**Background**

A dealer supplies crop-spraying contractors with aircraft that they run and repair in the field. It needs a battery-powered spraying hexacopter for small and steep plots where a tractor cannot go. The contractors bring their own batteries and radio transmitters. One person unloads the aircraft from a van, fills it and flies it.

**Goals**

- Carry 14.2 kg: 10 L of liquid and the 4.2 kg battery.
- Spray at least 2 L/min at 3 bar, and empty the tank on one charge.
- Give a thrust of twice the take-off weight, for gusts and recovery.
- Pack down by hand, without tools.
- Let the tank be removed for cleaning.

**Constraints**

- Take-off mass: at most 25 kg, the limit of the contractors' licence class.
- Size: at most 2.2 m across the turning rotors. Packed: at most 1,050 x 950 x 600 mm.
- Every rotor mount and arm takes 118 N of upward thrust.
- Landing at twice the weight, with at least 40 mm free under the lowest fitting.
- A nozzle survives a 20 N sideways knock and returns upright.
- Spray mist, fertiliser, dust and sun; the electronics stay dry.
- Battery: 12 cells, 44.4 V, 16 Ah, with 10 mm bullet plugs. The tank's outlet fitting has a G1/4 thread.
- Volume: 200 a year. Works cost: aim for 2,800 dollars without battery and transmitter.
- The maker is a small metal and plastics workshop. It cannot make carbon composites, and its moulds cannot hold metal inserts.

---

### What each rotor must lift

At 25 kg, hover needs 25 x 9.81 / 6 = 41 N a rotor, and twice the weight needs 82 N. The structure is sized for 118 N.

A 584 mm propeller sweeps 0.268 m². Hover takes 323 W ideally, or about 540 W at an assumed rotor efficiency of 60%. At 4,300 rpm (450 rad/s) that is 1.2 N m. The chosen outrunner is rated at 1.3 N m and peaks at 3. It turns 180 rpm/V, so 44.4 V gives 7,990 rpm unloaded, and 6,300 rpm under load needs no gearing. At that speed the same propeller should lift 41 x (6,300 / 4,300)² = 88 N and take 2.6 N m.

At the 26.4 kg reached below, hover takes 1.2 x 26.4 / 25 = 1.27 N m, and more on the front rotors. With the efficiency only assumed, that leaves no sure margin to the rated 1.3, so the motors' temperature in a fully loaded hover has to be measured before release.

### Layout within the van and the span

| Question | Chosen | Alternative | Why it loses |
|---|---|---|---|
| Rotor size | 584 mm, axes 702 from the centre | 655 mm at 773, which fills the 2.2 m | With the same fold it packs about 965 wide; 950 is allowed |
| Fold | Sideways, about a vertical pin | Downward | The nozzles hang 270 below the arms and would swing into the tank |
| Spray line | Four rods under the arms | One cross boom | The outer nozzles are 1,270 apart, so a boom needs joints of its own |
| Outer tubes | Aluminium 30 x 1 | Bought carbon 30 x 27 | Carbon saves about 60 g on the whole aircraft, which does not justify its price |

All six folds have the same hand, so the arms park one after another. Each turns 114 degrees, which brings its rotor axis to 422 mm from the centre. A hinged clip holds the neighbour's folded tube.

### The fold carries the thrust

The pin is 372 mm from the rotor: 118 N x 0.372 m = 44 N m. The vertical pin keeps thrust from turning the hinge. It is a 6 mm shoulder screw, so no thread bears in the joint. A knuckle 34 mm tall turns between lugs 5.9 mm thick.

Opposite the pin lies a tongue of the inner half. A threaded sleeve round the arm wedges it and the outer barrel together on a 3 degree taper. It takes up play and needs only a hand. The inner half is moulded in glass-filled nylon, because milling 1,200 pairs of these shapes would break the cost aim. The outer half is milled from aluminium 6061-T6 whatever that does to the cost, because in nylon its knuckle would have no margin. With a solid knuckle it weighs about 80 g, where a nylon one would weigh 38; that adds 0.25 kg to the aircraft.

### Arm roots and hub

Two clamps hold each arm, 96 and 146 mm from the centre. The outer one takes 118 x 606 / 50 = 1,430 N, or 715 N in each of its two M3 screws. The octagonal inner tube cannot twist in its clamps. Taken as a round tube, it has a bending stress of 65,600 N mm / 1,118 mm³ = 59 MPa at the outer clamp. The outer tube has 57 MPa at the barrel's mouth.

The clamps stand between two 2 mm plates, 48 mm apart. The power board lies between these plates, under a formed canopy with sponge seals.

### Blades and bearings

The blades are bought in carbon fibre. Solid, at 1.55 g/cm³, one weighs 46 g, and at 6,300 rpm it pulls 0.046 x 660² x 0.12 = 2.4 kN. It turns on an 8 mm steel bush that its screw clamps between hub and top plate, so tightening the screw does not lock the blade. The blade rises 2 mm over its first 95 mm, which lets the centrifugal pull bend the neck against the lift. Two sealed 10 x 22 x 6 bearings carry each rotor.

### Tank, battery and legs

The tank hangs under the hub, with the battery strapped on top of it. It reaches 300 mm forward of the rotors' centre and 196 aft, so the front rotors carry slightly more when it is full. Legs of 20 x 1 tube lean out 20 degrees. At 26.4 kg, the mass reached below, a landing at twice the weight puts 129 N on each leg. With a lever of 126 mm to the hub socket, that is 60 MPa. The skid has a lever of about 131 mm from cushion to tee, which gives 63 MPa.

Moulds cannot hold inserts, so the tank has blind pockets for 22 heat-set ones. Their spacing varies with shrinkage; the battery plate therefore has slots that point to its middle.

### Pieces and processes at 200 a year

| Pieces | Material | Process and what it asks |
|---|---|---|
| Canopy, lower shell | ASA | Vacuum formed; 3 degree walls |
| Hub plates | Phenolic laminate | Routed; rounded inside corners |
| Root clamps, caps, pods | Aluminium 6061-T6 | Milled, anodised |
| Outer hinges | Aluminium 6061-T6 | Barrel turned and threaded, knuckle milled; anodised |
| Propeller hubs | Aluminium 7075-T6 | Milled, anodised |
| Pod caps | Aluminium 6063-T6 | Extruded, sawn |
| Arm tubes, legs, skids, nozzle rods | Aluminium 6061-T6 | Sawn; drilled in jigs where needed |
| Blade clamps; pod covers, battery plate | Aluminium 6061-T6; 5052-H32 | Laser cut |
| Carriers, bells, spacers, rod plugs | Aluminium 6061-T6 | Turned |
| Motor shafts; rod liners | Stainless steel 303; 316 | Turned; sawn |
| Inner hinges, sleeves, tees, leg sockets, tank brackets | PA6-GF30 | Moulded with draft; coarse threads cut afterwards |
| Parking clips, lenses, filler cap | PA6, PC, PP | Moulded |
| Tank; its necks | HDPE | Rotationally moulded, 2.6 mm wall; turned and spin-welded |
| Outlet cap | Acetal | Turned |
| Arm seals, nozzle roots, cushions | EPDM, TPU, foam | Moulded |
| Gaskets, tether | EPDM | Laser cut |
| Plug bracket | ASA | Printed, no tool |
| Power and lamp boards | FR4 | Etched |

Motor windings, magnets, blades, controllers, pump, nozzles, fittings and avionics are bought.

### Leads and hoses

Each motor draws about 13.5 A in hover. With the electronics the aircraft takes 83 A, through 6 AWG leads. A twisted 14 AWG pair snakes through each arm, with 45 mm of slack for the fold. There is no main fuse: the controllers limit their currents, and pulling the battery plugs isolates everything.

Liquid passes filter, flow meter and pump, then 8 mm hoses up the rear legs and 6 mm hoses under the arms. Four nozzles give 2.4 L/min at 3 bar. The pump needs about 0.12 N m and is rated at 0.14.

### Assembly and service

1. Screw clamps and board to the lower plate; fit the shell, leg sockets and control modules.
2. Build each arm complete with motor, slide it to its limit screw, then lay in the clamp caps and tighten them.
3. Add the upper plate, plug in the arms, and close the access plate and canopy.
4. Fit the landing gear, then the tank and its hoses, and the propellers last.

For cleaning, two electrical plugs, the push-in hoses and four M6 bolts free the tank.

### Check against the brief

The model that follows still has the 10 L tank. Hinges and blades hold up its release until the sums and runs named below are done, because either could bring the aircraft down; so does the payload, because a full tank exceeds the licence limit. The motors' temperature in a loaded hover and the prices of outer hinges and blades must also be known first.

| Target | Verdict |
|---|---|
| 14.2 kg payload within 25 kg | **Missed.** The budget was 10.6 kg of aircraft, but the parts add up to 12.2. Full, it weighs 26.4 kg; at 25 kg it carries 8.6 L. Question to the buyer: is a smaller tank of that volume acceptable, or should dearer, lighter parts make up the difference? |
| 2 L/min at 3 bar | Met by the nozzles' rating, 2.4 |
| Tank emptied on one charge | Met by calculation: 4.2 min of spraying; 16 Ah at 83 A lasts 11.6 min, about 11 at 26.4 kg |
| Twice the weight in thrust | To be tested with the bought blades; 88 N estimated for a propeller of this size, 86 needed at 26.4 kg |
| 2.2 m across rotors | Met: 1,988 mm |
| Packed size | Met: about 920 x 840 x 519 mm, where 1,050 x 950 x 600 is allowed |
| Packing without tools | Met: sleeves and clips turn by hand |
| Removable tank | Met, with tools |
| 118 N a rotor | To be tested. In nylon the knuckle's bore would have an estimated peak of 109 MPa against 110 for the damp material: no margin. The outer hinge is therefore milled from aluminium 6061-T6, which yields at about 240 (240 / 109 = 2.2). The peak in this stiffer knuckle, the inner hinge's nylon lugs, which take the same pin load, and the added cost have to be worked out |
| Landing at twice the weight | To be tested. Legs see 60 MPa and skids 63, which the alloy bears; the nylon sockets, tees and brackets are unproven |
| 40 mm ground clearance | Met standing: 52 under the outlet elbow. To be tested in the hard landing, where squashed cushions can take 6.5 of that and the legs flex |
| 20 N on a nozzle | To be tested |
| Weather and chemicals | To be tested |
| Battery and G1/4 interfaces | Met: 10 mm bullet plugs and 12-cell controllers; the outlet cap's port is 13.16 mm with 1.337 pitch, which is G1/4 |
| 2,800 dollars | Not costed; sawn aluminium tubes and bought motor parts serve it, but milled outer hinges and carbon-fibre blades could break it, so both have to be priced before release |

The blades are the other weak spot. In glass-filled nylon, local peaks at the eye are estimated at up to 67 MPa at full thrust. That nylon bears 30 in fatigue, so a blade could crack and fly off. The carbon-fibre blades are rated for at least 7,200 rpm, because a full battery's 50.4 V can drive them to 6,300 x 50.4 / 44.4 = 7,150. They cost more, and are specified with the eye that the hub is drawn for. Their maker has still to be found; if none supplies that eye, the hub has to change. The first sets need an overspeed and endurance run. The tank's wall at the nose inserts must also be measured on the first mouldings.

design.py (build123d, millimetres) builds the pieces and their assembly, and ends with product, the parts list, where each made piece names the folder of its shop programs. Its other words: bodies: what moves as one, the first standing still; joins: how the copies of a body hold; joints: a tree, each at 0 in the pose drawn; stops: copies that meet at the end of a range; cables: drawn only; order: each copy with the way it comes from, and how far; show: about six seconds of the product at work; slings: cloth or cord fast to two bodies; carries: the load of its use; yearly: how many are made in a year; spec: the ratings, loads, sizes and flows of such a product; drives: what moves each axis; tools: tool points with their payload; balances: it walks, flies, swims or balances. Part 1 of 4:

FILE: design.py
"""Agricultural spraying hexacopter, 10 litre. The nose points to -y; arms count anticlockwise from the right one."""

import functools
import math

from build123d import *


# ---------------------------------------------------------------- layout
ARM_Z = 440  # arm axes above the floor
ROTOR_R = 702  # rotor axes from the centre
ARMS = range(6)
ARM_STEP = 60
NOZZLE_ARMS = (0, 3, 4, 5)
DRAFT = 1  # of moulded walls
CORE_DRAFT = 0.6  # of cores and slides
M3_CLEAR, M6_CLEAR = 3.4, 6.6
SOFT_FIT = 0.97  # bores in rubber and foam, as a share of their tubes
PUSH_FIT = 0.1

# ---------------------------------------------------------------- hub: heights from the arm axes
HUB_R = 171  # the shells' faces at the arms
HUB_PLAN = [(HUB_R, 30), (139, 50), (122, 127), (56, 165)]  # one quarter
HUB_CORNER = 8
SHELL_WALL, SHELL_DRAFT = 1.8, 3
RIM_Z, SHELL_KNEE_Z, SHELL_POST, SHELL_TUCK = 26, -28, 22, 24
ARM_HOLE = 42
LEG_WINDOW = (93, 50)  # its inner edge from the centre line, its width
# Canopy crown above the rim, at each y: spine's middle, spine's edge, shoulder's inner and outer edge, lobe's tip
CROWN = [(-174, 14, 13, 11, 6, 2), (-120, 29, 27, 24, 15, 6), (-50, 41, 38, 34, 23, 13), (20, 47, 43, 37, 25, 14),
         (85, 47, 43, 33, 22, 11), (135, 37, 34, 23, 14, 5), (174, 16, 14, 11, 6, 2)]
CROWN_X = (52, 62, 117, 127, 180)  # where the creases run
BEVEL_Z = [12, 10.5, 14, 11.5, 12, 15, 12, 16]  # where the bevel starts above each corner of the right half, front to back
CANOPY_SCREW_R, CANOPY_POST, DIMPLE_D, SEAM = 153, 14, 7, 1.6
SEAL_SQUEEZE, SEAL_LIP, SEAL_LAP = 0.9, 1.5, 5  # sponge seal in the seam: its lip laps shell and canopy from inside
SCREW_SEAL = (5.5, 3, 0.5)  # under the canopy's screws
PLATE_T, PLATE_GAP = 2, 48  # the plates and the room between them
UPPER_LOBE = [(131, 46), (152, 37), (164, 27)]
UPPER_NOTCH = (30, 120)  # cable ways in the front and the rear edge: half their width, their floor from the centre
SPARE_HOLES, SPARE_HOLE_D = [(108, 0), (128, -4), (128, 4)], 2.5  # for accessories: radius, and angle from the middle between two arms
LOWER_INSET, FLOOR_SEAL_INSET, FLOOR_SEAL_H = 7, 3.5, 4  # the lower plate, and the sponge strip that seals it in the shell
WELL_LOBE = [(71, 33), (67, 17)]  # the central opening, at each arm
ACCESS_GAP = 1
ACCESS_SLOT_X, ACCESS_SLOTS, ACCESS_SLOT_W, ACCESS_SLOT_NOTCH = 33, [(21, 26), (39, 20)], 7, (11, 3)  # each slot by its y and its length
FINGER_NOTCH_D, FINGER_NOTCHES = 24, [(72, 0), (0, 81), (-72, 0), (0, -81)]
STANDOFF_R, STANDOFF_D = 69, 5.5
CLAMP_R = (96, 146)  # the two clamps of an arm
CLAMP_T, CLAMP_HALF, CLAMP_SHOULDER, CLAMP_GAP = 7, 34, 7, 0.6
CLAMP_WEB = 2  # closes the ring inboard of the cap, which bears on it under the rotor's thrust
CLAMP_PLAY, CLAMP_LEAD_IN = 0.3, 1  # the tube slides in over the saddle, and lifts a slackened cap
CLAMP_EYE, CLAMP_EYE_D = (22, -16.5), 9  # lightening holes
CLAMP_POST_Y, CLAMP_SCREW_Y, CAP_HALF, CAP_TOP = 30.5, 22.5, 26, 21.5
CLAMP_POST_THREAD, CLAMP_CAP_THREAD = 8.5, 8
KEY_HOLE = 6.5  # the driver reaches the clamp screws through these
SEAL_D, SEAL_L, SEAL_SPIGOT = 50, 13, 42.8
BOARD_R, BOARD_T, BOARD_LIFT, BOARD_HOLE_R, SOCKET_R = 64, 1.6, 4, 57, 55  # distribution board
SIDE_ANGLES = (30, 150, 210, 330)  # between the side arms and their neighbours
XT90_PITCH, XT90_PIN = 11, 4.5  # XT90 poles
SOCKET_SIZE, PLUG_HIGH = (9, 20, 11), 19
MAIN_LEADS = [(-10, 40), (10, 40)]  # plus and minus pass down through board, plate and shell
MAIN_LEAD_D, MAIN_LEAD_HOLE, GROMMET_HOLE = 8.5, 6.5, 12  # 6 AWG
ARM_LEAD_D, ARM_LEAD_TWIST = 3.4, 2.2  # 14 AWG; plus and minus wind round each other on this radius
PUMP_LEAD_AT = (0, 82)
AUX_SOCKETS = [(-11, -52), (11, -52)]  # XT30, for the power module and the pump regulator
AUX_FUSES = [(-5.5, -40.5), (5.5, -40.5)]
SIGNAL_R, SIGNAL_BUS = 45, (34, 12)  # latching JST sockets: XA at each arm, PUD for the flight controller
BRANCH_TEE_X = 66
PAD = (30, 24, 2)
CONTROLLER, POWER_MODULE, REGULATOR, RECEIVER = (54, 40, 15), (40, 26, 11), (47, 34, 24), (42, 28, 12)
CONTROLLER_Y, POWER_MODULE_Y, REGULATOR_Y, RECEIVER_Y, ANTENNA_Y = 11, -23, 128, 0, -108
ANTENNA_D, ANTENNA_H = 50, 14  # satellite unit under the canopy's nose, with its compass far from the battery's and the pump's leads

# ---------------------------------------------------------------- arm: x from the centre
TUBE_AF, TUBE_CORNER, TUBE_WALL, TUBE_START = 35, 9, 1.3, 84  # the faceted inner tube
OUTER_D, OUTER_WALL = 30, 1
FOLD_X, FOLD_Y = 330, 23  # the pin; all six folds have one hand so that the arms park in turn
FOLD_ANGLE, FOLD_STOP = 114, 114.6
# the fold joint: x from the pin
SOCKET_D, SOCKET_START, SOCKET_FLOOR, BUTT_X, FLANGE_T = 43, -60, -10, 9, 4
SOCKET_TOP, SOCKET_SIDE = 21, 21.3  # lands for the screw heads
TOP_SCREWS, PIN_SIDE_SCREWS, CLIP_SIDE_SCREWS, BUNG_X, BUNG_HOLE = (-49, -21), (-49, -19), (-52,), -35, 6
CLINCH_HOLE = 4.2  # self-clinching nuts M3 inside the tube
CABLE_BORE, LEAD_WAVE, LEAD_WAVE_STEP = 26, 9, 38
LUG_TOP, LUG_R, KNUCKLE_HALF, FOLD_PLAY, FOLD_PIN = 23, 8.5, 17, 0.2, 6
KNUCKLE_R = LUG_R - FOLD_PLAY  # the knuckle's flank is flush with the lugs
KNUCKLE_MOUTH_D, KNUCKLE_MOUTH_L = 6.7, 2  # flared mouths keep the pin off the edges of the knuckle's bore
FOLD_PIN_L = 45  # a shoulder screw: knuckle and both lugs bear on its plain shoulder
THREAD_D, THREAD_PITCH, THREAD_X, BARREL_END = 38, 3, 37, 61  # the sleeve's thread
TONGUE_END, TONGUE_Y, BOND_BORE = 29, -4, 30.25
RIVET_X, RIVET_ANGLE, RIVET_R, RIVET_HOLE, RIVET_SINK_D = 22, 45, 19.2, 3.3, 6.8  # two sunk rivets under the sleeve clock and secure the bonded tube
LOCK_TAPER, TAKE_UP = 3, 3  # the sleeve wedges this far short of the flange, which leaves room for tolerance and wear
CORED_PIN = 0.5  # pivot holes are cored this much small, then drilled in line
SLEEVE_D, SLEEVE_CORE, SLEEVE_L, SLEEVE_RIBS, SLEEVE_RIB_L = 48, 46, 53, 28, 37
CLIP_PIVOT, CLIP_LUG_HALF, CLIP_HALF, CLIP_T, CLIP_REACH, CLIP_MOUTH, CLIP_SWING = (-4, -27), 11, 16.5, 10, 54, 26, 140
CLIP_JAW, CLIP_STOP, CLIP_STOP_HALF = 4.2, (5, 10), 8  # the jaw's wall; where the clip's back meets its stop, from the pivot

# ---------------------------------------------------------------- pod: x from the rotor axis, z from the arm axis
POD_D, POD_HALF, POD_WALL, POD_ROOF, POD_CORNER = 72, 18, 2, 3.5, 5.5
NECK_X, NECK_END, NECK_HALF, NECK_FLANGE, NECK_GAP, NECK_EAR = -40, -80, 18.5, 25, 1, 6.5
NECK_SCREWS = [(x, y) for x in (-74, -47) for y in (-21.3, 21.3)]
POD_CAP_WALL, POD_CAP_EAR, POD_CAP_L = 2.5, 4, 39
NOSE_X, NOSE_HALF, POD_LEAD_HOLE = 39, 17, 26  # the arm's plug passes this hole
LOCATOR_X, LOCATOR_HOLE = -50, 3.1  # a screw through the keel enters the tube and keeps the rotor upright
COVER_T, COVER_SCREW_R, POD_THREAD = 1.2, 32, 6.5
ESC = (44, 34, 16)  # potted controller
PHASE_PLUG, PHASE_PLUG_AT, PHASE_PITCH = (9, 21, 9), (10, -7), 6  # MR60, on top of the controller
PLUG_NOSE, SOCKET_WALL = 6, 1  # of the small keyed plugs
LENS, LENS_Z, LENS_PEG_Y, LAMP_BOARD, LAMP_HOLE = (32, 14, 6.5), -3, 14.2, (22, 9, 1), 6
PILOT_D, CARRIER_D, CARRIER_SCREW_R, PHASE_X, PHASE_HOLE = 26, 64, 19, -25, 10  # inside of the motor
STATOR_D, STATOR_BORE, STATOR_Z, STACK, SLOTS, POLES = 62, 28, 26, 15, 24, 28
BEARING_BORE, BEARING_D, BEARING_W = 10, 22, 6  # 6900-2RS, clearance C3
BEARING_Z = (15.5, STATOR_Z + STACK - BEARING_W)
SPACER_D, SPACER_BORE, SPACER_L = 13, 10.1, BEARING_Z[1] - BEARING_Z[0] - BEARING_W
BEARING_PRESS, BEARING_SLIP = 0.02, 0.02  # the lower bearing is pressed in with retaining compound and takes the thrust; the upper one floats on a wave washer
SHAFT_TAIL = BEARING_Z[0] + 0.8  # short of the lower ring's face
END_WASHER = (13, 6.4, 2.5)  # thick enough to bridge the ring's bore
BELL_D, BELL_Z, BELL_TOP, BELL_ROOF, YOKE_D, YOKE_Z, YOKE_H = 69.4, 21, 48, 2, 67, 23, 18
BELL_BOSS, BELL_SEAT, BELL_STEP = 29, 13, 1.5  # under the roof: the boss for the screws, and its seat on the inner ring
VENTS, VENT_D, VENT_Z = 12, 3, 44
SHAFT_HEAD, SHAFT_HEAD_H, SHAFT_THREAD, HUB_SCREW_R = 14, 2, 12, 11
PIVOT_R, PIVOT_D, PIVOT_BOSS, HUB_DISC, HUB_T, HUB_HIGH, HUB_POST = 25, 8, 18, 30, 4.5, 12, 9
PIVOT_BORE, PIVOT_L, PIVOT_SEAT = 5.3, 12, 2  # the blade turns on a steel bush, which the screw clamps solid between hub and top plate
WASHER_T, TOP_PLATE_T = 0.5, 4
ROOT_D, ROOT_RIM_T, ROOT_BOSS, ROOT_T = 26, 5, 15, 8.4  # the blade's eye: a rim, and a thicker boss round the bush
ROOT_FOOT_T, ROOT_FILLET = 5.8, 1.2  # the rim thickens toward the boss's rounded foot
TOP_PLATE_Z = BELL_TOP + HUB_HIGH - PIVOT_SEAT + PIVOT_L
BLADE_Z = TOP_PLATE_Z - WASHER_T - ROOT_T / 2  # its lift bears on the top plate; the wave washer lies under it
# 23 x 8.8 inch blade: from the pivot, leading edge, trailing edge, angle, thickness; in the neck also the edges' thickness and the share under the chord line
BLADE_NECK = [(2, 12.5, -12.5, 0, 5.2, 4.8, 0.5), (16, 13.5, -15.5, 2, 5.8, 5.6, 0.5), (36, 14.5, -20, 12, 5.8, 2.6, 0.4)]  # a full section that carries the lift's moment into the eye
BLADE = [*BLADE_NECK, (62, 18, -29, 17, 4.8), (95, 19, -28, 16, 3.9), (140, 17, -24, 12, 3.3),
         (185, 14, -20, 10, 2.8), (225, 11, -16, 8, 2.3), (252, 7, -14, 7, 1.9), (267, 2, -11, 7, 1.5)]
BLADE_EDGE, BLADE_UNDER, BLADE_EDGE_DRAFT = 0.9, 0.15, 3
BLADE_RISE, BLADE_RISE_X = 2, 95  # the blade rises from its eye, so that the centrifugal pull bends the neck against the lift
PROPS = [(186, 188, 183), (346, 348, 343), (350, 344, 347), (80, 58, 54), (108, 111, 106), (112, 109, 114)]

# ---------------------------------------------------------------- nozzles: z from the arm axis
NOZZLE_X, NOZZLE_SCREW_Y = -67, 14.5  # from the rotor axis, alike on all four arms
ROD_D, ROD_WALL, ROD_TOP, ROD_END = 16, 1, -46, -214
# The rod stays dry: its bonded plug leads the liquid from the inlet into a narrow liner, whose flow sweeps out the air
ROD_PLUG_D, ROD_PLUG_L, ROD_PLUG_RIM, ROD_PLUG_CORE, ROD_PLUG_GROOVE_D, ROD_PLUG_GROOVE_W = 13.8, 58, (15.8, 1), (12, 34), 10, 5
ROD_WAY, ROD_CROSS_WAY, LINER_D, LINER_WALL, LINER_L, LINER_SOCKET = 4, 3.5, 6, 0.5, 130, 10
ROOT_FLANGE, ROOT_END = 3, -76
INLET_Z, INLET_LEAN, INLET_L = -90, 35, 46
VALVE_Z, NOZZLE_CAP_Z = -228, -246
VALVE_WAYS = {0: 150, 3: 0, 4: 130, 5: 205}  # the drip valves' turn on their rods

# ---------------------------------------------------------------- landing gear
SKID_X, SKID_L, LEG_Y, LEG_LEAN = 262, 490, 75, 20
LEG_D, LEG_WALL = 20, 1
CUSHION_D, CUSHION_L, CUSHION_END = 33, 55, 7
COLLAR_D, COLLAR_SLIT, COLLAR_EAR, COLLAR_SCREW_X, FOOT_T = 27, 1.5, 4.2, 17, 4.5
LEG_SOCKET_L, LEG_SOCKET_SCREWS, LEG_STOP = 54, (36, 47), 8
LEG_SOCKET_HOLES = [(x, y) for x in (-15, 0) for y in (-18, 18)]
BRACKET_L, BRACKET_SCREWS = 32, (8, 24)
TEE_L, TEE_HIGH, TEE_GAP, TEE_SCREW, TEE_EAR, TEE_BOSS = 36, 48, 0.8, (17, 41), 4.6, 14
PLUG_BRACKET_Z, PLUG_BRACKET_H, PLUG_BRACKET_EAR = 322, 16, 5
MAIN_PLUG_D, MAIN_PLUG_L, MAIN_PLUG_NOSE, BULLET_D, MAIN_PLUGS = 15, 38, 16, 10, [(-9.5, -26), (9.5, -26)]
PLUG_JAW, PLUG_SCREW_Y = 14.5, -39
TIE_W, TIE_T, INNER_TIE_X, OUTER_TIE_X, LEG_TIE_Z = 3.6, 1, 228, 530, 280  # ties for hoses and leads
MAIN_HOSE, BRANCH_HOSE = 8, 6

# ---------------------------------------------------------------- tank: z from its top
TANK_Z, TANK_WALL, TANK_EDGE = 265, 2.6, 9
# Facets of the right half, each by a point on it and the way that it faces
TANK_BODY = [((0, 0, 0), (0, 0, 1)), ((143, 0, 0), (2, 0, 1)), ((170, 0, 0), (1, 0, 0)), ((170, 0, -72), (3, 0, -4)), ((90, 0, -133), (3, 0, -7)),
             ((0, 0, -160), (0, 0, -1)), ((0, -134, 0), (0, -1, 3)), ((140, -134, 0), (3, -3, 5)), ((150, -196, 0), (2, -5, 0)), ((170, -130, 0), (3, -1, 0)), 
             ((0, -236, -60), (0, -1, -1)), ((150, -196, -59), (3, -3, -5)),
             ((0, 118, 0), (0, 3, 4)), ((0, 178, 0), (0, 1, 0)), ((170, 120, 0), (6, 5, 0))]
TANK_NOSE = [((0, 0, -16), (0, 0, 1)), ((70, 0, -16), (6, 0, 1)), ((70, -298, 0), (10, -1, 0)), ((0, -300, -9), (0, -1, 0)), ((0, -300, -58), (0, -3, -4)),
             ((70, -298, -50), (4, -3, -6)), ((0, -140, 0), (0, 1, 0)), ((0, 0, -140), (0, 0, -1))]
TANK_TAIL = [((0, 0, -14), (0, 0, 1)), ((62, 150, 0), (5, 2, 0)), ((0, 196, 0), (0, 1, 0)), ((0, 95, 0), (0, -1, 0)), ((0, 178, -84), (0, 1, -1)), ((0, 0, -98), (0, 0, -1))]
BAY_HALF, BAY_FRONT, BAY_Z = 94, -136, -14  # the battery's recess
SCOOP = [((0, -140, -6), (0, 3, -8)), ((100, -140, -6), (4, 1, -2)), ((0, -280, 0), (0, -1, 0)), ((0, -100, 0), (0, 1, 0)), ((0, 0, 30), (0, 0, 1))]
STRAP_WAY_X, STRAP_WAY_Y, STRAP_WAY_DEEP = (62, 84), (-98, 88), 4  # the battery's straps pass under the plate here
RAIL_NOTCH = [((0, 0, -10), (0, 0, -1)), ((0, -33, -10), (0, -2, -1)), ((0, 33, -10), (0, 2, -1)), ((80, 0, 0), (-1, 0, 0)), ((190, 0, 0), (1, 0, 0)), ((0, 0, 20), (0, 0, 1))]
SIDE_PANEL = [((139, 0, 0), (-2, 0, -1)), ((145, -22, 0), (-1, -2, -0.5)), ((145, 22, 0), (-1, 2, -0.5)), ((160, 0, -40), (-1, 0, -3)), ((190, 0, 0), (1, 0, 0)), ((0, 0, 20), (0, 0, 1))]
CORNER_PANEL = [((132, 146, -50), (-12, -10, -1)), ((146, 135, -50), (1, -4, -0.3)), ((118, 158, -50), (-4, 0, -0.3)), ((132, 146, -50), (-6, -5, -10)), ((160, 170, 0), (6, 5, 0)), ((0, 0, 20), (0, 0, 1))]
NOSE_RIB = [((0, 0, -7), (0, 0, 1)), ((12, 0, -7), (3, 0, 1)), ((0, -162, -7), (0, -2, 1)), ((0, -120, 0), (0, 1, 0)), ((0, 0, -40), (0, 0, -1))]
PUMP_FLAT_Y, PUMP_FLAT_Z = 0, -106
EAR_X, EAR_WALL_X, EAR_HALF, EAR_TOP, EAR_BOTTOM = 152, 138, 21, -41, -71
EAR_SLEEVE_D, EAR_WASHER = 10, (18, 6.4, 1.6)  # the bolt tightens on a metal sleeve, and the ear rests on a large washer
FILLER_Y, FILLER_D, FILLER_BORE, FILLER_BASE, FILLER_TOP, FILLER_PITCH = -232, 114, 100, -16, 11, 3
OUTLET_Y, OUTLET_D, OUTLET_BORE, OUTLET_BASE, OUTLET_END, OUTLET_PITCH = -95, 40, 25, -160, -178, 3
FILLER_HOLE, OUTLET_HOLE = 108, 32  # the necks are spin-welded into these
GASKET_T, GASKET_GAP, GASKET_LAND = 3, 2.5, 0.6
BEAD_W, BEAD_H, BEAD_INSET, NECK_CHAMFER = 0.8, 1, 2.5, 1.4  # each neck seals on a narrow bead, which a hand can press into the gasket
STRAINER_D, STRAINER_RIM, STRAINER_SEAT = 103.5, 1.5, 104  # its rim lies sunk in the neck, inside the bead
FILTER_D, FILTER_L, FILTER_RIM, FILTER_SEAT = 19, 45, (29.5, 1), 30  # it stands in the outlet cap, held down by the gasket
FILLER_THREAD, NECK_PLAIN = 16, 2  # the thread's depth in the cap; the unthreaded foot of a neck
FILLER_CAP_D, FILLER_CAP_H, FILLER_CAP_WALL, FILLER_GRIPS, KNOB_D, KNOB_H = 123, 30, 3, 10, 24, 5
BREATHER = (20, 1.5)  # from the middle, across
OUTLET_RELIEF_D, OUTLET_RELIEF = 41, 5
OUTLET_CAP_D, OUTLET_CAP_FLOOR, OUTLET_CAP_H, PORT_D, PORT_PITCH = 52, 9, 23, 13.16, 1.337  # G1/4
FLUTES, FLUTE_D, FLUTE_DEEP, FLUTE_L = 8, 14, 2.5, 17  # the grip on the outlet cap
TETHER_W, TETHER_T, TETHER_END_Z = 18, 2, -28
TETHER_LOOP, TETHER_BEND, TETHER_FLAT = 14, 4, 3  # the loop is the slack that lets the cap lift off
SWIVEL_D, SWIVEL_L, SWIVEL_FLANGE = 5, 2.4, 1  # the cap turns under its tether on this bush
# The wall closes round and behind each insert: it is heat-set in a blind moulded pocket 0.4 under its knurl, and not moulded in
INSERT_D, INSERT_L, INSERT_POCKET = 5, 10, 11
RIM_INSERTS = [(112, -78, 0), (112, 78, 0), (44, -150, -10)]  # spare ones round the bay, on each side
RADAR_INSERTS = [(-36, -48), (36, -48)]  # x and z on the nose
TRAY_T, TRAY_PLAN = 1.5, [(87, -129), (87, 130), (46, 130), (24, 168), (24, 190)]
TRAY_SCREWS = [(-70, -118), (70, -118), (-70, 104), (70, 104)]
TRAY_KNOB_Y = 178
TRAY_SCREW_SLOT = (7.5, 3.6)  # each points to the plate's middle, the way that the tank shrinks and swells
LOUVRES, LOUVRE_Y, LOUVRE_STEP, LOUVRE_X, LOUVRE_L, LOUVRE_W, LOUVRE_ANGLE = 10, -98, 20, 36, 50, 5, 38
STRAP_SLOTS = [(x, y) for x in (-78, -68, 0, 68, 78) for y in (-75, -5, 65)]
STRAP_SLOT = (32, 3.5)
PUMP_Y, PUMP_DROP, PUMP_BARB_Y, PUMP_BARB_X = 90, 27, 42, 42
PUMP_MOTOR_D, PUMP_MOTOR_L = 45, 66
PUMP_PLUG, METER_PLUG = (8, 16, 9), (8, 11, 9)  # the tank comes off once these are pulled
PUMP_FEET = [(x, y) for x in (-31, 31) for y in (-22, 14)]
FOOT_HOLE, MAIN_TEE_HOLE = 4.5, 4  # in pump, flow meter and main tee the M3 screws have room for the tank's shrinkage
SLEEVE_HOSE_D, SLEEVE_HOSE_X, EAR_CLIP_X, EAR_CLIP_W = 12, (28, 56), (31, 46), 6  # a short hose joins each barb to a barbed adapter
ADAPTER_D, ADAPTER_L, ADAPTER_BARB = 14, 16, 13  # the 8 mm line pushes into it
METER_AT, METER_L, METER_DROP, METER_EAR = (96, 44), 60, 14, 16
MAIN_TEE_AT, MAIN_TEE_LIFT, TEE_REACH, TEE_DROP, TEE_HOLES = (-100, PUMP_Y + PUMP_BARB_Y), 19, 21, 8, [(-10, 7), (-10, -7)]

# ---------------------------------------------------------------- catalogue parts
BEARING_SPRING, BLADE_SPRING = (21.6, 17.8, 0.3, 1.2), (14, 8.2, 0.15, 0.6)  # wave washers: outside, bore, sheet, working height
FOLD_PIN_HEAD, FOLD_PIN_SOCKET, FOLD_PIN_NECK, FOLD_PIN_THREAD = (10, 4.5), (3, 2.4), (3.86, 2.4), (5, 9.5)  # ISO 7379: across and long; the thread's length includes the neck
M3_WASHER = (7, 3.2, 0.5)  # ISO 7089
BLIND_RIVET_D = 3.2  # body diameter
BLIND_RIVET_GRIP = 5.3  # stack that it is set in
BLIND_RIVET_HEAD = 6.7  # head diameter
BLIND_RIVET_RIM = 0.15  # thickness of the head's rim, over the sheet
BLIND_RIVET_CROWN = 0.25  # height of the head over the sheet
BLIND_RIVET_SINK = 1.01  # depth of the 120 degree countersink
BLIND_RIVET_BULB = 4.6  # diameter of the set blind end
BLIND_RIVET_MANDREL = 2  # mandrel diameter

# ---------------------------------------------------------------- sizes that follow from these
PLATE_Z = PLATE_GAP / 2
BOARD_Z = -PLATE_Z + BOARD_LIFT
SHELL_FLOOR_Z = -PLATE_Z - PLATE_T - SHELL_POST - SHELL_WALL
FLANGE_X = BUTT_X + FLANGE_T
SLEEVE_X = FLANGE_X + TAKE_UP
BARREL_THREAD_X = THREAD_X - TAKE_UP - 1
TUBE_END = FOLD_X + SOCKET_FLOOR
OUTER_L = ROTOR_R + NECK_X - FOLD_X - FLANGE_X
LIMIT_R = TUBE_START - 1.5
SKID_Z = CUSHION_D / 2
FILLER_CAP_Z = FILLER_TOP + GASKET_GAP + FILLER_CAP_WALL  # its top
TETHER_Y = -300 - FILLER_Y  # the nose's face, from the filler


def tan(angle):
    return math.tan(math.radians(angle))


def polar(r, angle):
    return r * math.cos(math.radians(angle)), r * math.sin(math.radians(angle))


def lock_cone(x):
    """The diameter of the taper on which the sleeve wedges barrel and tongue together."""
    return THREAD_D + 0.2 + 2 * (THREAD_X - x) * tan(LOCK_TAPER)


def up_leg(z):
    """How far up a leg, from the skid's axis, the height z lies."""
    return (z - SKID_Z) / math.cos(math.radians(LEG_LEAN))


def leg_x(z):
    return SKID_X - (z - SKID_Z) * tan(LEG_LEAN)


LEG_TOP_Z = ARM_Z - PLATE_Z - PLATE_T
LEG_L = round(up_leg(LEG_TOP_Z) - LEG_STOP - LEG_D / 2 - 0.5)
BRACKET_Z = TANK_Z + EAR_TOP
BRACKET_REACH = leg_x(BRACKET_Z) - EAR_X
STANDOFFS = [polar(STANDOFF_R, a) for a in SIDE_ANGLES]
BOARD_HOLES = [polar(BOARD_HOLE_R, a) for a in SIDE_ANGLES]
RIVET_WAYS = [Vector(0, *polar(1, s * RIVET_ANGLE)) for s in (1, -1)]
FLUTE_SPOTS = [polar((OUTLET_CAP_D + FLUTE_D) / 2 - FLUTE_DEEP, 360 * k / FLUTES) for k in range(FLUTES)]
LEG_SCREWS = [(s * (leg_x(LEG_TOP_Z) + x), t * LEG_Y + y) for s in (1, -1) for t in (1, -1) for x, y in LEG_SOCKET_HOLES]
BRANCH_TEE_HOLES = [(s * (BRANCH_TEE_X + x), y) for s in (1, -1) for x, y in TEE_HOLES]
COVER_SCREWS = [polar(COVER_SCREW_R, 45 + 90 * k) for k in range(4)]
CARRIER_SCREWS = [polar(CARRIER_SCREW_R, 45 + 90 * k) for k in range(4)]
HUB_SCREWS = [polar(HUB_SCREW_R, 45 + 90 * k) for k in range(4)]
SOCKET_SCREWS = ([((x, 0, SOCKET_TOP), (0, 0, 1)) for x in TOP_SCREWS] + [((x, SOCKET_SIDE, 0), (0, 1, 0)) for x in PIN_SIDE_SCREWS]
                 + [((x, -SOCKET_SIDE, 0), (0, -1, 0)) for x in CLIP_SIDE_SCREWS])
UNDER_TANK = [(x, PUMP_Y + y) for x, y in PUMP_FEET] + [(METER_AT[0] + x, METER_AT[1]) for x in (-METER_EAR, METER_EAR)]
MAIN_TEE_HOLES = [(MAIN_TEE_AT[0] + x, MAIN_TEE_AT[1] + y) for x, y in TEE_HOLES]
SMALL_INSERTS = ([((x, y, BAY_Z), (0, 0, 1)) for x, y in [*TRAY_SCREWS, (0, TRAY_KNOB_Y)]] + [((x, y, PUMP_FLAT_Z), (0, 0, -1)) for x, y in UNDER_TANK + MAIN_TEE_HOLES]
                 + [((s * x, y, z), (0, 0, 1)) for x, y, z in RIM_INSERTS for s in (1, -1)] + [((0, FILLER_Y + TETHER_Y, TETHER_END_Z), (0, -1, 0))])
LARGE_INSERTS = [((x, FILLER_Y + TETHER_Y, z), (0, -1, 0)) for x, z in RADAR_INSERTS]
TANK_EARS = [(s * EAR_X, t * LEG_Y) for s in (1, -1) for t in (1, -1)]
# The mouths of the sockets on motor controller, pump and flow meter
PHASE_SOCKET = Plane((*PHASE_PLUG_AT, ESC[2] + PHASE_PLUG[0] / 2), x_dir=(0, 0, 1), z_dir=(0, 1, 0)).location
PUMP_SOCKET = Plane((0, -PUMP_MOTOR_L - PLUG_NOSE, -PUMP_DROP - 12), x_dir=(0, 0, 1), z_dir=(0, -1, 0)).location
METER_SOCKET = Plane((0, -3, -2 * METER_DROP), x_dir=(0, 0, 1), z_dir=(0, -1, 0)).location
CUT = Mode.SUBTRACT
UP = (Align.CENTER, Align.CENTER, Align.MIN)


# ================================================================ features
def rod(d, start, end, mode=Mode.ADD, end_d=None):
    """A round bar, cone or hole from one point to another."""
    way = Vector(end) - Vector(start)
    with Locations(Plane(start, z_dir=way).location):
        if end_d is None:
            Cylinder(d / 2, way.length, align=UP, mode=mode)
        else:
            Cone(d / 2, end_d / 2, way.length, align=UP, mode=mode)


def brick(xs, ys, zs, mode=Mode.ADD):
    with Locations((min(xs), min(ys), min(zs))):
        Box(abs(xs[1] - xs[0]), abs(ys[1] - ys[0]), abs(zs[1] - zs[0]), align=Align.MIN, mode=mode)


def holes(d, spots, z0, z1):
    with Locations(*[(x, y, min(z0, z1)) for x, y in spots]):
        Cylinder(d / 2, abs(z1 - z0), align=UP, mode=CUT)


def blind_hole(d, at, way, depth):
    rod(d, at, Vector(at) + Vector(way) * depth, CUT)


def outline(points, radius=0, plane=Plane.XY):
    area = sum(a[0] * b[1] - b[0] * a[1] for a, b in zip(points, [*points[1:], points[0]]))
    with BuildSketch(plane) as sketch:
        Polygon(*(points if area > 0 else points[::-1]), align=None)
        if radius:
            fillet(sketch.vertices(), radius)
    return sketch.sketch


def turned(points, mode=Mode.ADD):
    """Revolves (radius, z) points about Z."""
    revolve(outline(points, plane=Plane.XZ), Axis.Z, mode=mode)


def mirrored(points):
    """A whole outline from its right half."""
    return [*points, *[(-x, y) for x, y in reversed(points)]]


def quartered(points):
    return mirrored([*[(x, -y) for x, y in reversed(points)], *points])


def at_each_arm(points):
    """(along, across) points of one arm, repeated round the hub."""
    return [(x * c - y * s, x * s + y * c) for c, s in (polar(1, ARM_STEP * k) for k in range(6)) for x, y in points]


def lobed(points):
    return at_each_arm([*[(x, -y) for x, y in points], *reversed(points)])


def inset(points, by):
    """An anticlockwise outline with each side moved inward."""
    corners = []
    for a, b, c in zip([points[-1], *points], points, [*points[1:], points[0]]):
        u, v = (Vector(b) - Vector(a)).normalized(), (Vector(c) - Vector(b)).normalized()
        step = Vector(-u.Y - v.Y, u.X + v.X) * (by / (1 + u.dot(v)))
        corners.append((b[0] + step.X, b[1] + step.Y))
    return corners


def octagon(across, radius, plane=Plane.XY):
    with BuildSketch(plane) as sketch:
        RegularPolygon(across / 2, 8, major_radius=False, rotation=22.5)
        fillet(sketch.vertices(), radius)
    return sketch.sketch


def hexagon(across, z0, z1, mode=Mode.ADD):
    with BuildSketch(Plane.XY.offset(z0)) as sketch:
        RegularPolygon(across / 2, 6, major_radius=False)
    extrude(sketch.sketch, z1 - z0, mode=mode)


def slab(size, radius, z=0, mode=Mode.ADD):
    with BuildSketch(Plane.XY.offset(z)) as sketch:
        RectangleRounded(size[0], size[1], radius)
    extrude(sketch.sketch, size[2], mode=mode)


def drafted(points, z0, z1, radius=0, angle=DRAFT, mode=Mode.ADD, plane=Plane.XY):
    """A prism that is full size at z0 and leans in toward z1."""
    points = points if sum(a[0] * b[1] - b[0] * a[1] for a, b in zip(points, [*points[1:], points[0]])) > 0 else points[::-1]
    lean = abs(z1 - z0) * tan(angle)
    loft([outline(points, radius, plane.offset(z0)), outline(inset(points, lean), radius and radius - lean, plane.offset(z1))], ruled=True, mode=mode)


def rectangle(xs, ys):
    return [(xs[0], ys[0]), (xs[1], ys[0]), (xs[1], ys[1]), (xs[0], ys[1])]


# ================================================================ hub
@functools.cache
def canopy_form(wall):
    """The canopy's solid shape, or with a wall the room under it; z from the rim."""
    spine, step, shoulder, crease, tip = CROWN_X
    sections = []
    for y, *heights in CROWN:
        top, edge, inner, outer, lobe = (h - 1.05 * wall for h in heights)
        with BuildSketch(Plane.XZ.offset(-y)) as section:
            with BuildLine():
                ThreePointArc((-spine + wall / 3, edge), (0, top), (spine - wall / 3, edge))
                for s in (1, -1):
                    Line((s * (spine - wall / 3), edge), (s * (step - wall / 3), inner))
                    ThreePointArc((s * (step - wall / 3), inner), (s * (step + shoulder) / 2, (inner + outer) / 2 + 1.2), (s * shoulder, outer))
                    Polyline((s * shoulder, outer), (s * crease, outer - 3), (s * tip, lobe - 1), (s * tip, -20))
                Line((tip, -20), (-tip, -20))
            make_face()
        sections.append(section.sketch)
    heights = [*BEVEL_Z, *reversed(BEVEL_Z)]
    rings = [Wire.make_polygon([(x, y, z * slant + rise) for (x, y), z in zip(inset(quartered(HUB_PLAN), by + 1.4 * wall), heights)])
             for by, slant, rise in ((-5, 0, -5), (-5, 1, -5.8), (18, 1, 17.2), (18, 0, 60))]
    seat, dimple = CANOPY_POST + SHELL_WALL - wall, DIMPLE_D + 0.8 * wall
    with BuildPart() as form:
        drafted(inset(quartered(HUB_PLAN), wall), SEAM, 55, HUB_CORNER - wall, SHELL_DRAFT)
        loft(sections, mode=Mode.INTERSECT)
        add(Solid.make_loft(rings, ruled=True), mode=Mode.INTERSECT)
        for x, y in at_each_arm([(CANOPY_SCREW_R, 0)]):
            rod(dimple, (x, y, seat), (x, y, seat + 12), CUT, dimple + 24)
    return form.part


def make_canopy():
    with BuildPart() as canopy:
        add(canopy_form(0))
        add(canopy_form(SHELL_WALL), mode=CUT)
        holes(M3_CLEAR, at_each_arm([(CANOPY_SCREW_R, 0)]), 0, 30)
    return canopy.part


@functools.cache
def shell_form(wall):
    """The lower shell's solid shape, or with a wall the room in it; z from the arm axes."""
    knee = (RIM_Z - SHELL_KNEE_Z) * tan(SHELL_DRAFT)
    levels = [(RIM_Z, wall), (SHELL_KNEE_Z + 0.42 * wall, knee + wall), (SHELL_FLOOR_Z + wall, SHELL_TUCK + 0.42 * wall)]
    with BuildPart() as form:
        loft([outline(inset(quartered(HUB_PLAN), by), HUB_CORNER - wall, Plane.XY.offset(z)) for z, by in levels], ruled=True)
    return form.part


def make_lower_shell():
    edge, width = LEG_WINDOW
    with BuildPart() as shell:
        add(shell_form(0))
        add(shell_form(SHELL_WALL), mode=CUT)
        for x, y in at_each_arm([(HUB_R, 0)]):
            rod(ARM_HOLE, (0.94 * x, 0.94 * y, 0), (1.1 * x, 1.1 * y, 0), CUT)
        with BuildSketch(Plane.XY.offset(-PLATE_Z - PLATE_T)):
            with Locations(*[(s * (edge + 40), t * LEG_Y) for s in (1, -1) for t in (1, -1)]):
                RectangleRounded(80, width, 5)
        extrude(amount=-30, mode=CUT)
        holes(M3_CLEAR, BOARD_HOLES + BRANCH_TEE_HOLES, SHELL_FLOOR_Z, -40)
        holes(GROMMET_HOLE, [*MAIN_LEADS, PUMP_LEAD_AT], SHELL_FLOOR_Z, -40)
    return shell.part


def clamp_holes(across):
    return at_each_arm([(r, s * across) for r in CLAMP_R for s in (1, -1)])


def make_upper_plate():
    half, floor = UPPER_NOTCH
    with BuildPart() as plate:
        extrude(outline([(x, math.copysign(floor, y) if abs(x) < half else y) for x, y in lobed(UPPER_LOBE)], 5), PLATE_T)
        extrude(outline(lobed(WELL_LOBE), 5), PLATE_T, mode=CUT)
        holes(M3_CLEAR, clamp_holes(CLAMP_POST_Y) + at_each_arm([(CANOPY_SCREW_R, 0)]), 0, PLATE_T)
        holes(KEY_HOLE, clamp_holes(CLAMP_SCREW_Y) + at_each_arm([(CLAMP_R[0], 0)]), 0, PLATE_T)
        holes(SPARE_HOLE_D, [polar(r, middle + turn) for middle in SIDE_ANGLES for r, turn in SPARE_HOLES], 0, PLATE_T)
    return plate.part


def make_access_plate():
    notch_wide, notch_deep = ACCESS_SLOT_NOTCH
    with BuildPart() as plate:
        extrude(outline(inset(lobed(WELL_LOBE), ACCESS_GAP), 4), PLATE_T)
        with BuildSketch():
            for y, length in ACCESS_SLOTS:
                with Locations((ACCESS_SLOT_X, y), (-ACCESS_SLOT_X, y)):
                    RectangleRounded(length, ACCESS_SLOT_W, 1.6)
                    with Locations((0, notch_deep)):
                        RectangleRounded(notch_wide, ACCESS_SLOT_W, 1.6)
            mirror(about=Plane.XZ)
        extrude(amount=PLATE_T, mode=CUT)
        holes(FINGER_NOTCH_D, FINGER_NOTCHES, 0, PLATE_T)
        holes(M3_CLEAR, STANDOFFS, 0, PLATE_T)
    return plate.part


def hub_outline(by, z=0, radius=HUB_CORNER - SHELL_WALL):
    return outline(inset(quartered(HUB_PLAN), by), radius, Plane.XY.offset(z))


def make_lower_plate():
    with BuildPart() as plate:
        extrude(hub_outline(LOWER_INSET), PLATE_T)
        holes(M3_CLEAR, clamp_holes(CLAMP_POST_Y) + at_each_arm([(LIMIT_R, 0)]) + STANDOFFS + BOARD_HOLES + LEG_SCREWS, 0, PLATE_T)
        holes(GROMMET_HOLE, [*MAIN_LEADS, PUMP_LEAD_AT], 0, PLATE_T)
    return plate.part


def clamp_seat(play, flare=0, z=0):
    """The way for the inner tube; its play lies above the saddle."""
    return octagon(TUBE_AF + play + 2 * flare, TUBE_CORNER + play / 2 + flare, Plane((0, play / 2, z), x_dir=(1, 0, 0)))


def cut_clamp_seat(play):
    extrude(clamp_seat(play), CLAMP_T, both=True, mode=CUT)
    loft([clamp_seat(play, 0, CLAMP_T / 2 - CLAMP_LEAD_IN), clamp_seat(play, CLAMP_LEAD_IN, CLAMP_T / 2)], ruled=True, mode=CUT)


def cap_room():
    post = CAP_HALF + 0.5
    with BuildSketch() as room:
        add(outline(rectangle((-post, post), (CLAMP_SHOULDER, PLATE_Z + 6))))
        with Locations((post - 1.6, CLAMP_SHOULDER + 0.5), (1.6 - post, CLAMP_SHOULDER + 0.5)):
            Circle(1.7)  # relief for the cutter
    return room.sketch


def root_clamp_blank():
    """A ring with a pocket for the cap: the tube runs outward along Z, the hub's up is Y."""
    eye_x, eye_y = CLAMP_EYE
    with BuildPart() as blank:
        with BuildSketch(Plane.XY.offset(CLAMP_T / 2)):
            Rectangle(2 * CLAMP_HALF, PLATE_GAP)
            with Locations((CLAMP_HALF + 1, -4), (-CLAMP_HALF - 1, -4)):
                Circle(8, mode=CUT)
            with Locations((eye_x, eye_y), (-eye_x, eye_y)):
                Circle(CLAMP_EYE_D / 2, mode=CUT)
        extrude(amount=-CLAMP_T - CLAMP_WEB)
        extrude(cap_room(), CLAMP_T / 2, both=True, mode=CUT)
        cut_clamp_seat(CLAMP_PLAY)
    return blank.part


def make_root_clamp():
    with BuildPart() as clamp:
        add(root_clamp_blank())
        for s in (1, -1):
            for t in (1, -1):
                blind_hole(3, (s * CLAMP_POST_Y, t * PLATE_Z, 0), (0, -t, 0), CLAMP_POST_THREAD)
            blind_hole(3, (s * CLAMP_SCREW_Y, CLAMP_SHOULDER, 0), (0, -1, 0), CLAMP_CAP_THREAD)
    return clamp.part


def clamp_cap_blank():
    with BuildPart() as blank:
        with BuildSketch():
            add(outline(rectangle((-CAP_HALF, CAP_HALF), (CLAMP_SHOULDER + CLAMP_GAP, CAP_TOP))))
        extrude(amount=CLAMP_T / 2, both=True)
        cut_clamp_seat(0)
    return blank.part


def make_clamp_cap():
    with BuildPart() as cap:
        add(clamp_cap_blank())
        for x in (CLAMP_SCREW_Y, -CLAMP_SCREW_Y):
            rod(M3_CLEAR, (x, 0, 0), (x, CAP_TOP, 0), CUT)
        rod(3, (0, 0, 0), (0, CAP_TOP, 0), CUT)
    return cap.part


def make_arm_seal():
    """Along Z; its collar lies on the shell's leaning face."""
    with BuildPart() as seal:
        turned([(0, -2), (SEAL_D / 2, -2), (SEAL_D / 2 - 0.3, SEAL_L - 2), (SEAL_D / 2 - 2.3, SEAL_L), (0, SEAL_L)])
        split(bisect_by=Plane((0, 0, 0), z_dir=(0, -tan(SHELL_DRAFT), 1)), keep=Keep.TOP)
        turned([(0, 2), (SEAL_SPIGOT / 2, 2), (SEAL_SPIGOT / 2, -4), (SEAL_SPIGOT / 2 - 1, -5), (0, -5)])
        extrude(octagon(TUBE_AF * SOFT_FIT, TUBE_CORNER * SOFT_FIT), 20, both=True, mode=CUT)
    return seal.part


def make_power_board():
    with BuildPart() as board:
        Cylinder(BOARD_R, BOARD_T, align=UP)
        holes(3.2, BOARD_HOLES, 0, BOARD_T)
        holes(XT90_PIN + 0.2, at_each_arm([(SOCKET_R, s * XT90_PITCH / 2) for s in (1, -1)]), 0, BOARD_T)
        holes(MAIN_LEAD_HOLE, MAIN_LEADS, 0, BOARD_T)
    return board.part


# ================================================================ arms
def make_inner_tube():
    length = TUBE_END - TUBE_START
    with BuildPart() as tube:
        extrude(octagon(TUBE_AF, TUBE_CORNER, Plane.YZ), length)
        extrude(octagon(TUBE_AF - 2 * TUBE_WALL, TUBE_CORNER - TUBE_WALL, Plane.YZ), length, mode=CUT)
        for (x, y, z), _ in SOCKET_SCREWS:
            rod(CLINCH_HOLE, (FOLD_X - TUBE_START + x, 0, 0), (FOLD_X - TUBE_START + x, y, z), CUT)
        rod(3.2, (CLAMP_R[0] - TUBE_START, 0, 0), (CLAMP_R[0] - TUBE_START, 0, TUBE_AF), CUT)
    return tube.part


def make_outer_tube():
    with BuildPart() as tube:
        rod(OUTER_D, (0, 0, 0), (OUTER_L, 0, 0))
        rod(OUTER_D - 2 * OUTER_WALL, (0, 0, 0), (OUTER_L, 0, 0), CUT)
        for way in RIVET_WAYS:
            blind_hole(RIVET_HOLE, (RIVET_X - FLANGE_X, 0, 0), way, OUTER_D)
        blind_hole(LOCATOR_HOLE, (OUTER_L + LOCATOR_X - NECK_X, 0, 0), (0, 0, -1), OUTER_D)
    return tube.part


def fork_back(y):
    """Where the fork's back wall, which stops the fold, lies at y."""
    return -(KNUCKLE_R + FOLD_PLAY) / math.sin(math.radians(FOLD_STOP)) + (y - FOLD_Y) / tan(FOLD_STOP)


def cored_hole(d, at, half):
    """Two tapered pins that meet in the parting."""
    for s in (1, -1):
        rod(d - CORED_PIN, (*at, 0), (*at, s * half), CUT, d - CORED_PIN + 2 * half * tan(CORE_DRAFT))

@functools.cache
def socket_room():
    """The tube's seat in the inner hinge, and the cable way behind it."""
    grow = 2 * (SOCKET_FLOOR - SOCKET_START + 1) * tan(CORE_DRAFT)
    with BuildPart() as room:
        loft([octagon(TUBE_AF + 0.05, TUBE_CORNER, Plane.YZ.offset(SOCKET_FLOOR)), octagon(TUBE_AF + 0.05 + grow, TUBE_CORNER + grow / 2, Plane.YZ.offset(SOCKET_START - 1))], ruled=True)
        rod(TUBE_AF - 1.5, (SOCKET_FLOOR, 0, 0), (BUTT_X - FLANGE_T, 0, 0), end_d=TUBE_AF - 2.2)
        rod(CABLE_BORE + 0.2, (BUTT_X - FLANGE_T, 0, 0), (BUTT_X, 0, 0), end_d=CABLE_BORE)
    return room.part


@functools.cache
def fork_room():
    """The gap between the fork's lugs, in which the knuckle turns."""
    back, half = -KNUCKLE_R - FOLD_PLAY, KNUCKLE_HALF + FOLD_PLAY / 2
    with BuildPart() as room:
        extrude(outline([(back, 12), (BUTT_X, 11.6), (BUTT_X, 40), (fork_back(40), 40), (back, FOLD_Y + back * tan(FOLD_STOP / 2 - 45))]), half, both=True)
    return room.part


def clip_stop():
    """The block against which the parking clip's back lies when it is swung out."""
    near, far = (Vector(CLIP_PIVOT) + Vector(-along, -CLIP_T / 2).rotate(Axis.Z, CLIP_SWING) for along in CLIP_STOP)
    return [(near.X, -18), (near.X, near.Y), (far.X, far.Y), (far.X + 1, far.Y + 1), (far.X + 1, -18)]


@functools.cache
def inner_hinge_moulding():
    lug_y = FOLD_Y + LUG_R
    with BuildPart() as tongue:
        rod(lock_cone(BUTT_X), (BUTT_X, 0, 0), (TONGUE_END, 0, 0), end_d=lock_cone(TONGUE_END))
        rod(OUTER_D + 0.2, (BUTT_X, 0, 0), (TONGUE_END, 0, 0), CUT, OUTER_D + 0.8)
        extrude(outline([(BUTT_X, TONGUE_Y - 0.05), (TONGUE_END, TONGUE_Y - 0.35), (TONGUE_END, 30), (BUTT_X, 30)]), 30, both=True, mode=CUT)
    with BuildPart() as hinge:
        rod(SOCKET_D, (SOCKET_START, 0, 0), (BUTT_X + 1, 0, 0))
        brick((SOCKET_START, BUTT_X + 1), (-30, 30), (SOCKET_TOP, 30), CUT)
        for s in (1, -1):
            brick((SOCKET_START, -12), (s * SOCKET_SIDE, s * 30), (-5, 5), CUT)
        block = [(-9, -13), (BUTT_X + 3, -13), (BUTT_X + 3, FOLD_Y - 7), (4, lug_y), (-KNUCKLE_R - 8, lug_y), (-KNUCKLE_R - 5, 19)]
        for s in (1, -1):
            drafted(block, 0, s * LUG_TOP, 2)
            drafted(rectangle((CLIP_PIVOT[0] - 2.2, CLIP_PIVOT[0] + 2.2), (CLIP_PIVOT[1], -18)), 0, s * CLIP_LUG_HALF)
            rod(9, (*CLIP_PIVOT, 0), (*CLIP_PIVOT, s * CLIP_LUG_HALF), end_d=8.6)
            drafted(clip_stop(), 0, s * CLIP_STOP_HALF)
            for pocket in ([(-6.5, -10), (-3, -10), (-3.5, 16), (-8, 16)], [(-1, -10), (2, -10), (1, 15), (-1.5, 15)], [(4, -10), (6.5, -10), (6.8, 20), (3, 17.5)],
                           [(-KNUCKLE_R - 3, 19), (-5.8, 19), (-5.8, 29), (-KNUCKLE_R - 5.2, 29)]):
                drafted(pocket, s * LUG_TOP, s * (LUG_TOP - 4), angle=3, mode=CUT)
        brick((BUTT_X, 20), (-40, 40), (-30, 30), CUT)
        add(socket_room(), mode=CUT)
        add(fork_room(), mode=CUT)
        cored_hole(FOLD_PIN, (0, FOLD_Y), LUG_TOP)
        cored_hole(4, CLIP_PIVOT, CLIP_LUG_HALF)
        add(tongue.part)
    return hinge.part


def make_inner_hinge():
    with BuildPart() as hinge:
        add(inner_hinge_moulding())
        holes(FOLD_PIN + 0.1, [(0, FOLD_Y)], -LUG_TOP, LUG_TOP)
        holes(4.1, [CLIP_PIVOT], -CLIP_LUG_HALF, CLIP_LUG_HALF)
        for at, way in SOCKET_SCREWS:
            rod(M3_CLEAR, (at[0], 0, 0), Vector(at) + Vector(way), CUT)
        rod(BUNG_HOLE, (BUNG_X, 0, 0), (BUNG_X, 0, SOCKET_D), CUT)
    return hinge.part


def outer_hinge_blank():
    """Turned and milled, with a solid knuckle."""
    flank = FOLD_Y + KNUCKLE_R + FOLD_PLAY
    with BuildPart() as blank:
        rod(SOCKET_D, (BUTT_X, 0, 0), (FLANGE_X, 0, 0))
        rod(lock_cone(FLANGE_X), (FLANGE_X, 0, 0), (TONGUE_END + 1, 0, 0), end_d=lock_cone(TONGUE_END + 1))
        rod(THREAD_D, (TONGUE_END + 1, 0, 0), (BARREL_END - 1, 0, 0))
        rod(THREAD_D, (BARREL_END - 1, 0, 0), (BARREL_END, 0, 0), end_d=THREAD_D - 2)
        rod(2 * KNUCKLE_R, (0, FOLD_Y, -KNUCKLE_HALF), (0, FOLD_Y, KNUCKLE_HALF))
        extrude(outline([(-1, FOLD_Y - KNUCKLE_R + 1), (BUTT_X, 13.5), (FLANGE_X, 13.5), (FLANGE_X, flank), (3, flank), (-1, FOLD_Y + KNUCKLE_R - 1)]), KNUCKLE_HALF, both=True)
        for s in (1, -1):
            rod(KNUCKLE_MOUTH_D, (0, FOLD_Y, s * KNUCKLE_HALF), (0, FOLD_Y, s * (KNUCKLE_HALF - KNUCKLE_MOUTH_L)), CUT, FOLD_PIN)
        rod(CABLE_BORE, (BUTT_X, 0, 0), (FLANGE_X, 0, 0), CUT)
        rod(BOND_BORE, (FLANGE_X, 0, 0), (BARREL_END, 0, 0), CUT)
        brick((0, TONGUE_END + 0.2), (-30, TONGUE_Y), (-30, 30), CUT)  # left open for the tongue
    return blank.part


def make_outer_hinge():
    with BuildPart() as hinge:
        add(outer_hinge_blank())
        for way in RIVET_WAYS:
            head = Vector(RIVET_X, 0, 0) + way * RIVET_R
            blind_hole(RIVET_HOLE, head, -way, BLIND_RIVET_GRIP)
            blind_hole(RIVET_SINK_D, head, way, 2)
            rod(RIVET_SINK_D, head, head - way * 0.3 * RIVET_SINK_D, CUT, 0)  # the drill's point
        holes(FOLD_PIN + 0.1, [(0, FOLD_Y)], -LUG_TOP, LUG_TOP)
    return hinge.part


@functools.cache
def sleeve_room(small=0):
    """Inside the sleeve; it is moulded small where the thread is cut."""
    mouth, start, end, thread = lock_cone(SLEEVE_X) / 2, THREAD_X - SLEEVE_X, SLEEVE_L - 3, (THREAD_D - small) / 2
    with BuildPart() as room:
        turned([(0, 0), (mouth + 0.7, 0), (mouth, 0.7), (lock_cone(THREAD_X) / 2, start), (thread, start), (thread - 0.08 * small, end),
                (OUTER_D / 2 + 0.5, end), (OUTER_D / 2 + 0.4, SLEEVE_L), (0, SLEEVE_L)])
    return room.part


def sleeve_moulding(small):
    core, crest = SLEEVE_CORE / 2, SLEEVE_D / 2
    with BuildPart() as rib:
        loft([outline(rectangle((core - 1, crest - drop), (-half, half)), plane=Plane.XY.offset(z))
              for z, drop, half in ((0, 0, 1.6), (SLEEVE_RIB_L - 3, 0.5, 1.2), (SLEEVE_RIB_L, 1.9, 1.1))], ruled=True)
    with BuildPart() as sleeve:
        turned([(0, 0), (core, 0), (core - 0.75, SLEEVE_RIB_L + 3), (core - 1.3, SLEEVE_RIB_L + 4.5), (core - 1.5, SLEEVE_L - 1.5), (core - 3, SLEEVE_L), (0, SLEEVE_L)])
        with PolarLocations(0, SLEEVE_RIBS):
            add(rib.part)
        add(sleeve_room(small), mode=CUT)
    return sleeve.part


def make_lock_sleeve():
    return sleeve_moulding(0)


@functools.cache
def parking_clip_moulding():
    """It lies flat: the pivot along Y, the jaw toward -X."""
    jaw, half = OUTER_D / 2, CLIP_T / 2
    with BuildPart() as side:
        drafted([(half, -CLIP_HALF), (half, CLIP_HALF), (-14, CLIP_HALF), (-28, 11), (9 - CLIP_REACH, 13), (9 - CLIP_REACH, -13), (-28, -11), (-14, -CLIP_HALF)], 0, half)
        rod(2 * (jaw + CLIP_JAW), (-CLIP_REACH, 0, 0), (-CLIP_REACH, 0, half), end_d=2 * (jaw + CLIP_JAW) - 0.2)
        for s in (1, -1):
            drafted([(-CLIP_REACH - 4, s * 14), (-CLIP_REACH - 17, s * 18), (-CLIP_REACH - 17, s * 20.5), (-CLIP_REACH - 2, s * 18)], 0, half)
        rod(2 * jaw + 0.2, (-CLIP_REACH, 0, half), (-CLIP_REACH, 0, 0), CUT, 2 * jaw)
        mouth = CLIP_MOUTH / 2
        drafted([(-CLIP_REACH, -mouth), (-CLIP_REACH, mouth), (-CLIP_REACH - 6, mouth), (-CLIP_REACH - 20, mouth + 5.5),
                 (-CLIP_REACH - 20, -mouth - 5.5), (-CLIP_REACH - 6, -mouth)], half, 0, mode=CUT)
        drafted(rectangle((-5.5, 10), (-CLIP_LUG_HALF - 0.1, CLIP_LUG_HALF + 0.1)), half, 0, mode=CUT)
        for pocket in ([(-7.5, 1), (-7.5, 14), (-14.5, 14), (-14.5, 1)], [(-16.5, 1), (-16.5, 13), (-25, 9.5), (-25, 1)], [(-27, 1), (-27, 8.5), (-41, 10.2), (-36, 1)]):
            for s in (1, -1):
                drafted([(x, s * y) for x, y in pocket], half, 1.5, 1, 2, CUT)
    with BuildPart() as clip:
        add(side.part)
        mirror(about=Plane.XY)
        with BuildSketch(Plane.XZ):
            Circle(half + 0.01)
            Rectangle(80, CLIP_T + 2, align=(Align.MAX, Align.CENTER))
        extrude(amount=30, both=True, mode=Mode.INTERSECT)
    return clip.part


def make_parking_clip():
    with BuildPart() as clip:
        add(parking_clip_moulding())
        rod(4.1, (0, -20, 0), (0, 20, 0), CUT)
    return clip.part


# ================================================================ pods and propellers
def pod_plan():
    radius = POD_D / 2
    with BuildSketch() as plan:
        with BuildLine():
            for s in (1, -1):
                back, front = polar(radius, s * 108), polar(radius, s * 58)
                Line((NECK_X, s * NECK_FLANGE), back)
                ThreePointArc(back, (0, s * radius), front)
                Line(front, (NOSE_X, s * NOSE_HALF))
            Line((NECK_X, NECK_FLANGE), (NECK_X, -NECK_FLANGE))
            Line((NOSE_X, NOSE_HALF), (NOSE_X, -NOSE_HALF))
        make_face()
    return plan.sketch


def pod_blank():
    split_z = -NECK_GAP / 2
    with BuildPart() as pod:
        extrude(pod_plan(), POD_HALF, both=True)
        brick((NECK_END, NECK_X), (-NECK_FLANGE, NECK_FLANGE), (split_z - NECK_EAR, split_z))
        with BuildSketch(Plane.XY.offset(-POD_HALF)):
            add(outline(rectangle((NECK_END, NECK_X), (-NECK_HALF, NECK_HALF))))
            for s in (1, -1):
                add(outline(rectangle((NECK_X - 5.5, NECK_X), (s * NECK_HALF, s * (NECK_HALF + 5.5)))))
                with Locations((NECK_X - 5.5, s * (NECK_HALF + 5.5))):
                    Circle(5.5, mode=CUT)
        extrude(amount=POD_HALF + split_z)
        with BuildSketch(Plane.XY.offset(-POD_HALF)):
            add(pod_plan())
            offset(amount=-POD_WALL - POD_CORNER)
            with Locations(*COVER_SCREWS):
                Circle(3.5 + POD_CORNER, mode=CUT)  # bosses for the cover's screws
            offset(amount=POD_CORNER)
        extrude(amount=2 * POD_HALF - POD_ROOF, mode=CUT)
        holes(PILOT_D, [(0, 0)], 0, POD_HALF)
    return pod.part


def make_pod():
    with BuildPart() as pod:
        add(pod_blank())
        rod(OUTER_D, (NECK_END, 0, 0), (NECK_X, 0, 0), CUT)
        rod(POD_LEAD_HOLE, (NECK_X, 0, 0), (NECK_X + 8, 0, 0), CUT)
        holes(M3_CLEAR, CARRIER_SCREWS, 0, POD_HALF)
        holes(PHASE_HOLE, [(PHASE_X, 0)], 0, POD_HALF)
        holes(3, NECK_SCREWS, -NECK_GAP / 2 - NECK_EAR, 0)
        for x, y in [*COVER_SCREWS, (NOZZLE_X, NOZZLE_SCREW_Y), (NOZZLE_X, -NOZZLE_SCREW_Y)]:
            blind_hole(3, (x, y, -POD_HALF), (0, 0, 1), POD_THREAD)
        holes(3, [(LOCATOR_X, 0)], -POD_HALF, 0)
        for y, d in ((0, LAMP_HOLE), (LENS_PEG_Y, 2.1), (-LENS_PEG_Y, 2.1)):
            rod(d, (NOSE_X - 8, y, LENS_Z), (NOSE_X, y, LENS_Z), CUT)
    return pod.part


def pod_cap_section():
    with BuildSketch(Plane.YZ) as section:
        Circle(OUTER_D / 2 + POD_CAP_WALL)
        Rectangle(2 * NECK_FLANGE, 2 * (NECK_GAP / 2 + POD_CAP_EAR))
        Circle(OUTER_D / 2, mode=CUT)
        add(outline(rectangle((-30, 30), (-30, NECK_GAP / 2))), mode=CUT)
    return section.sketch
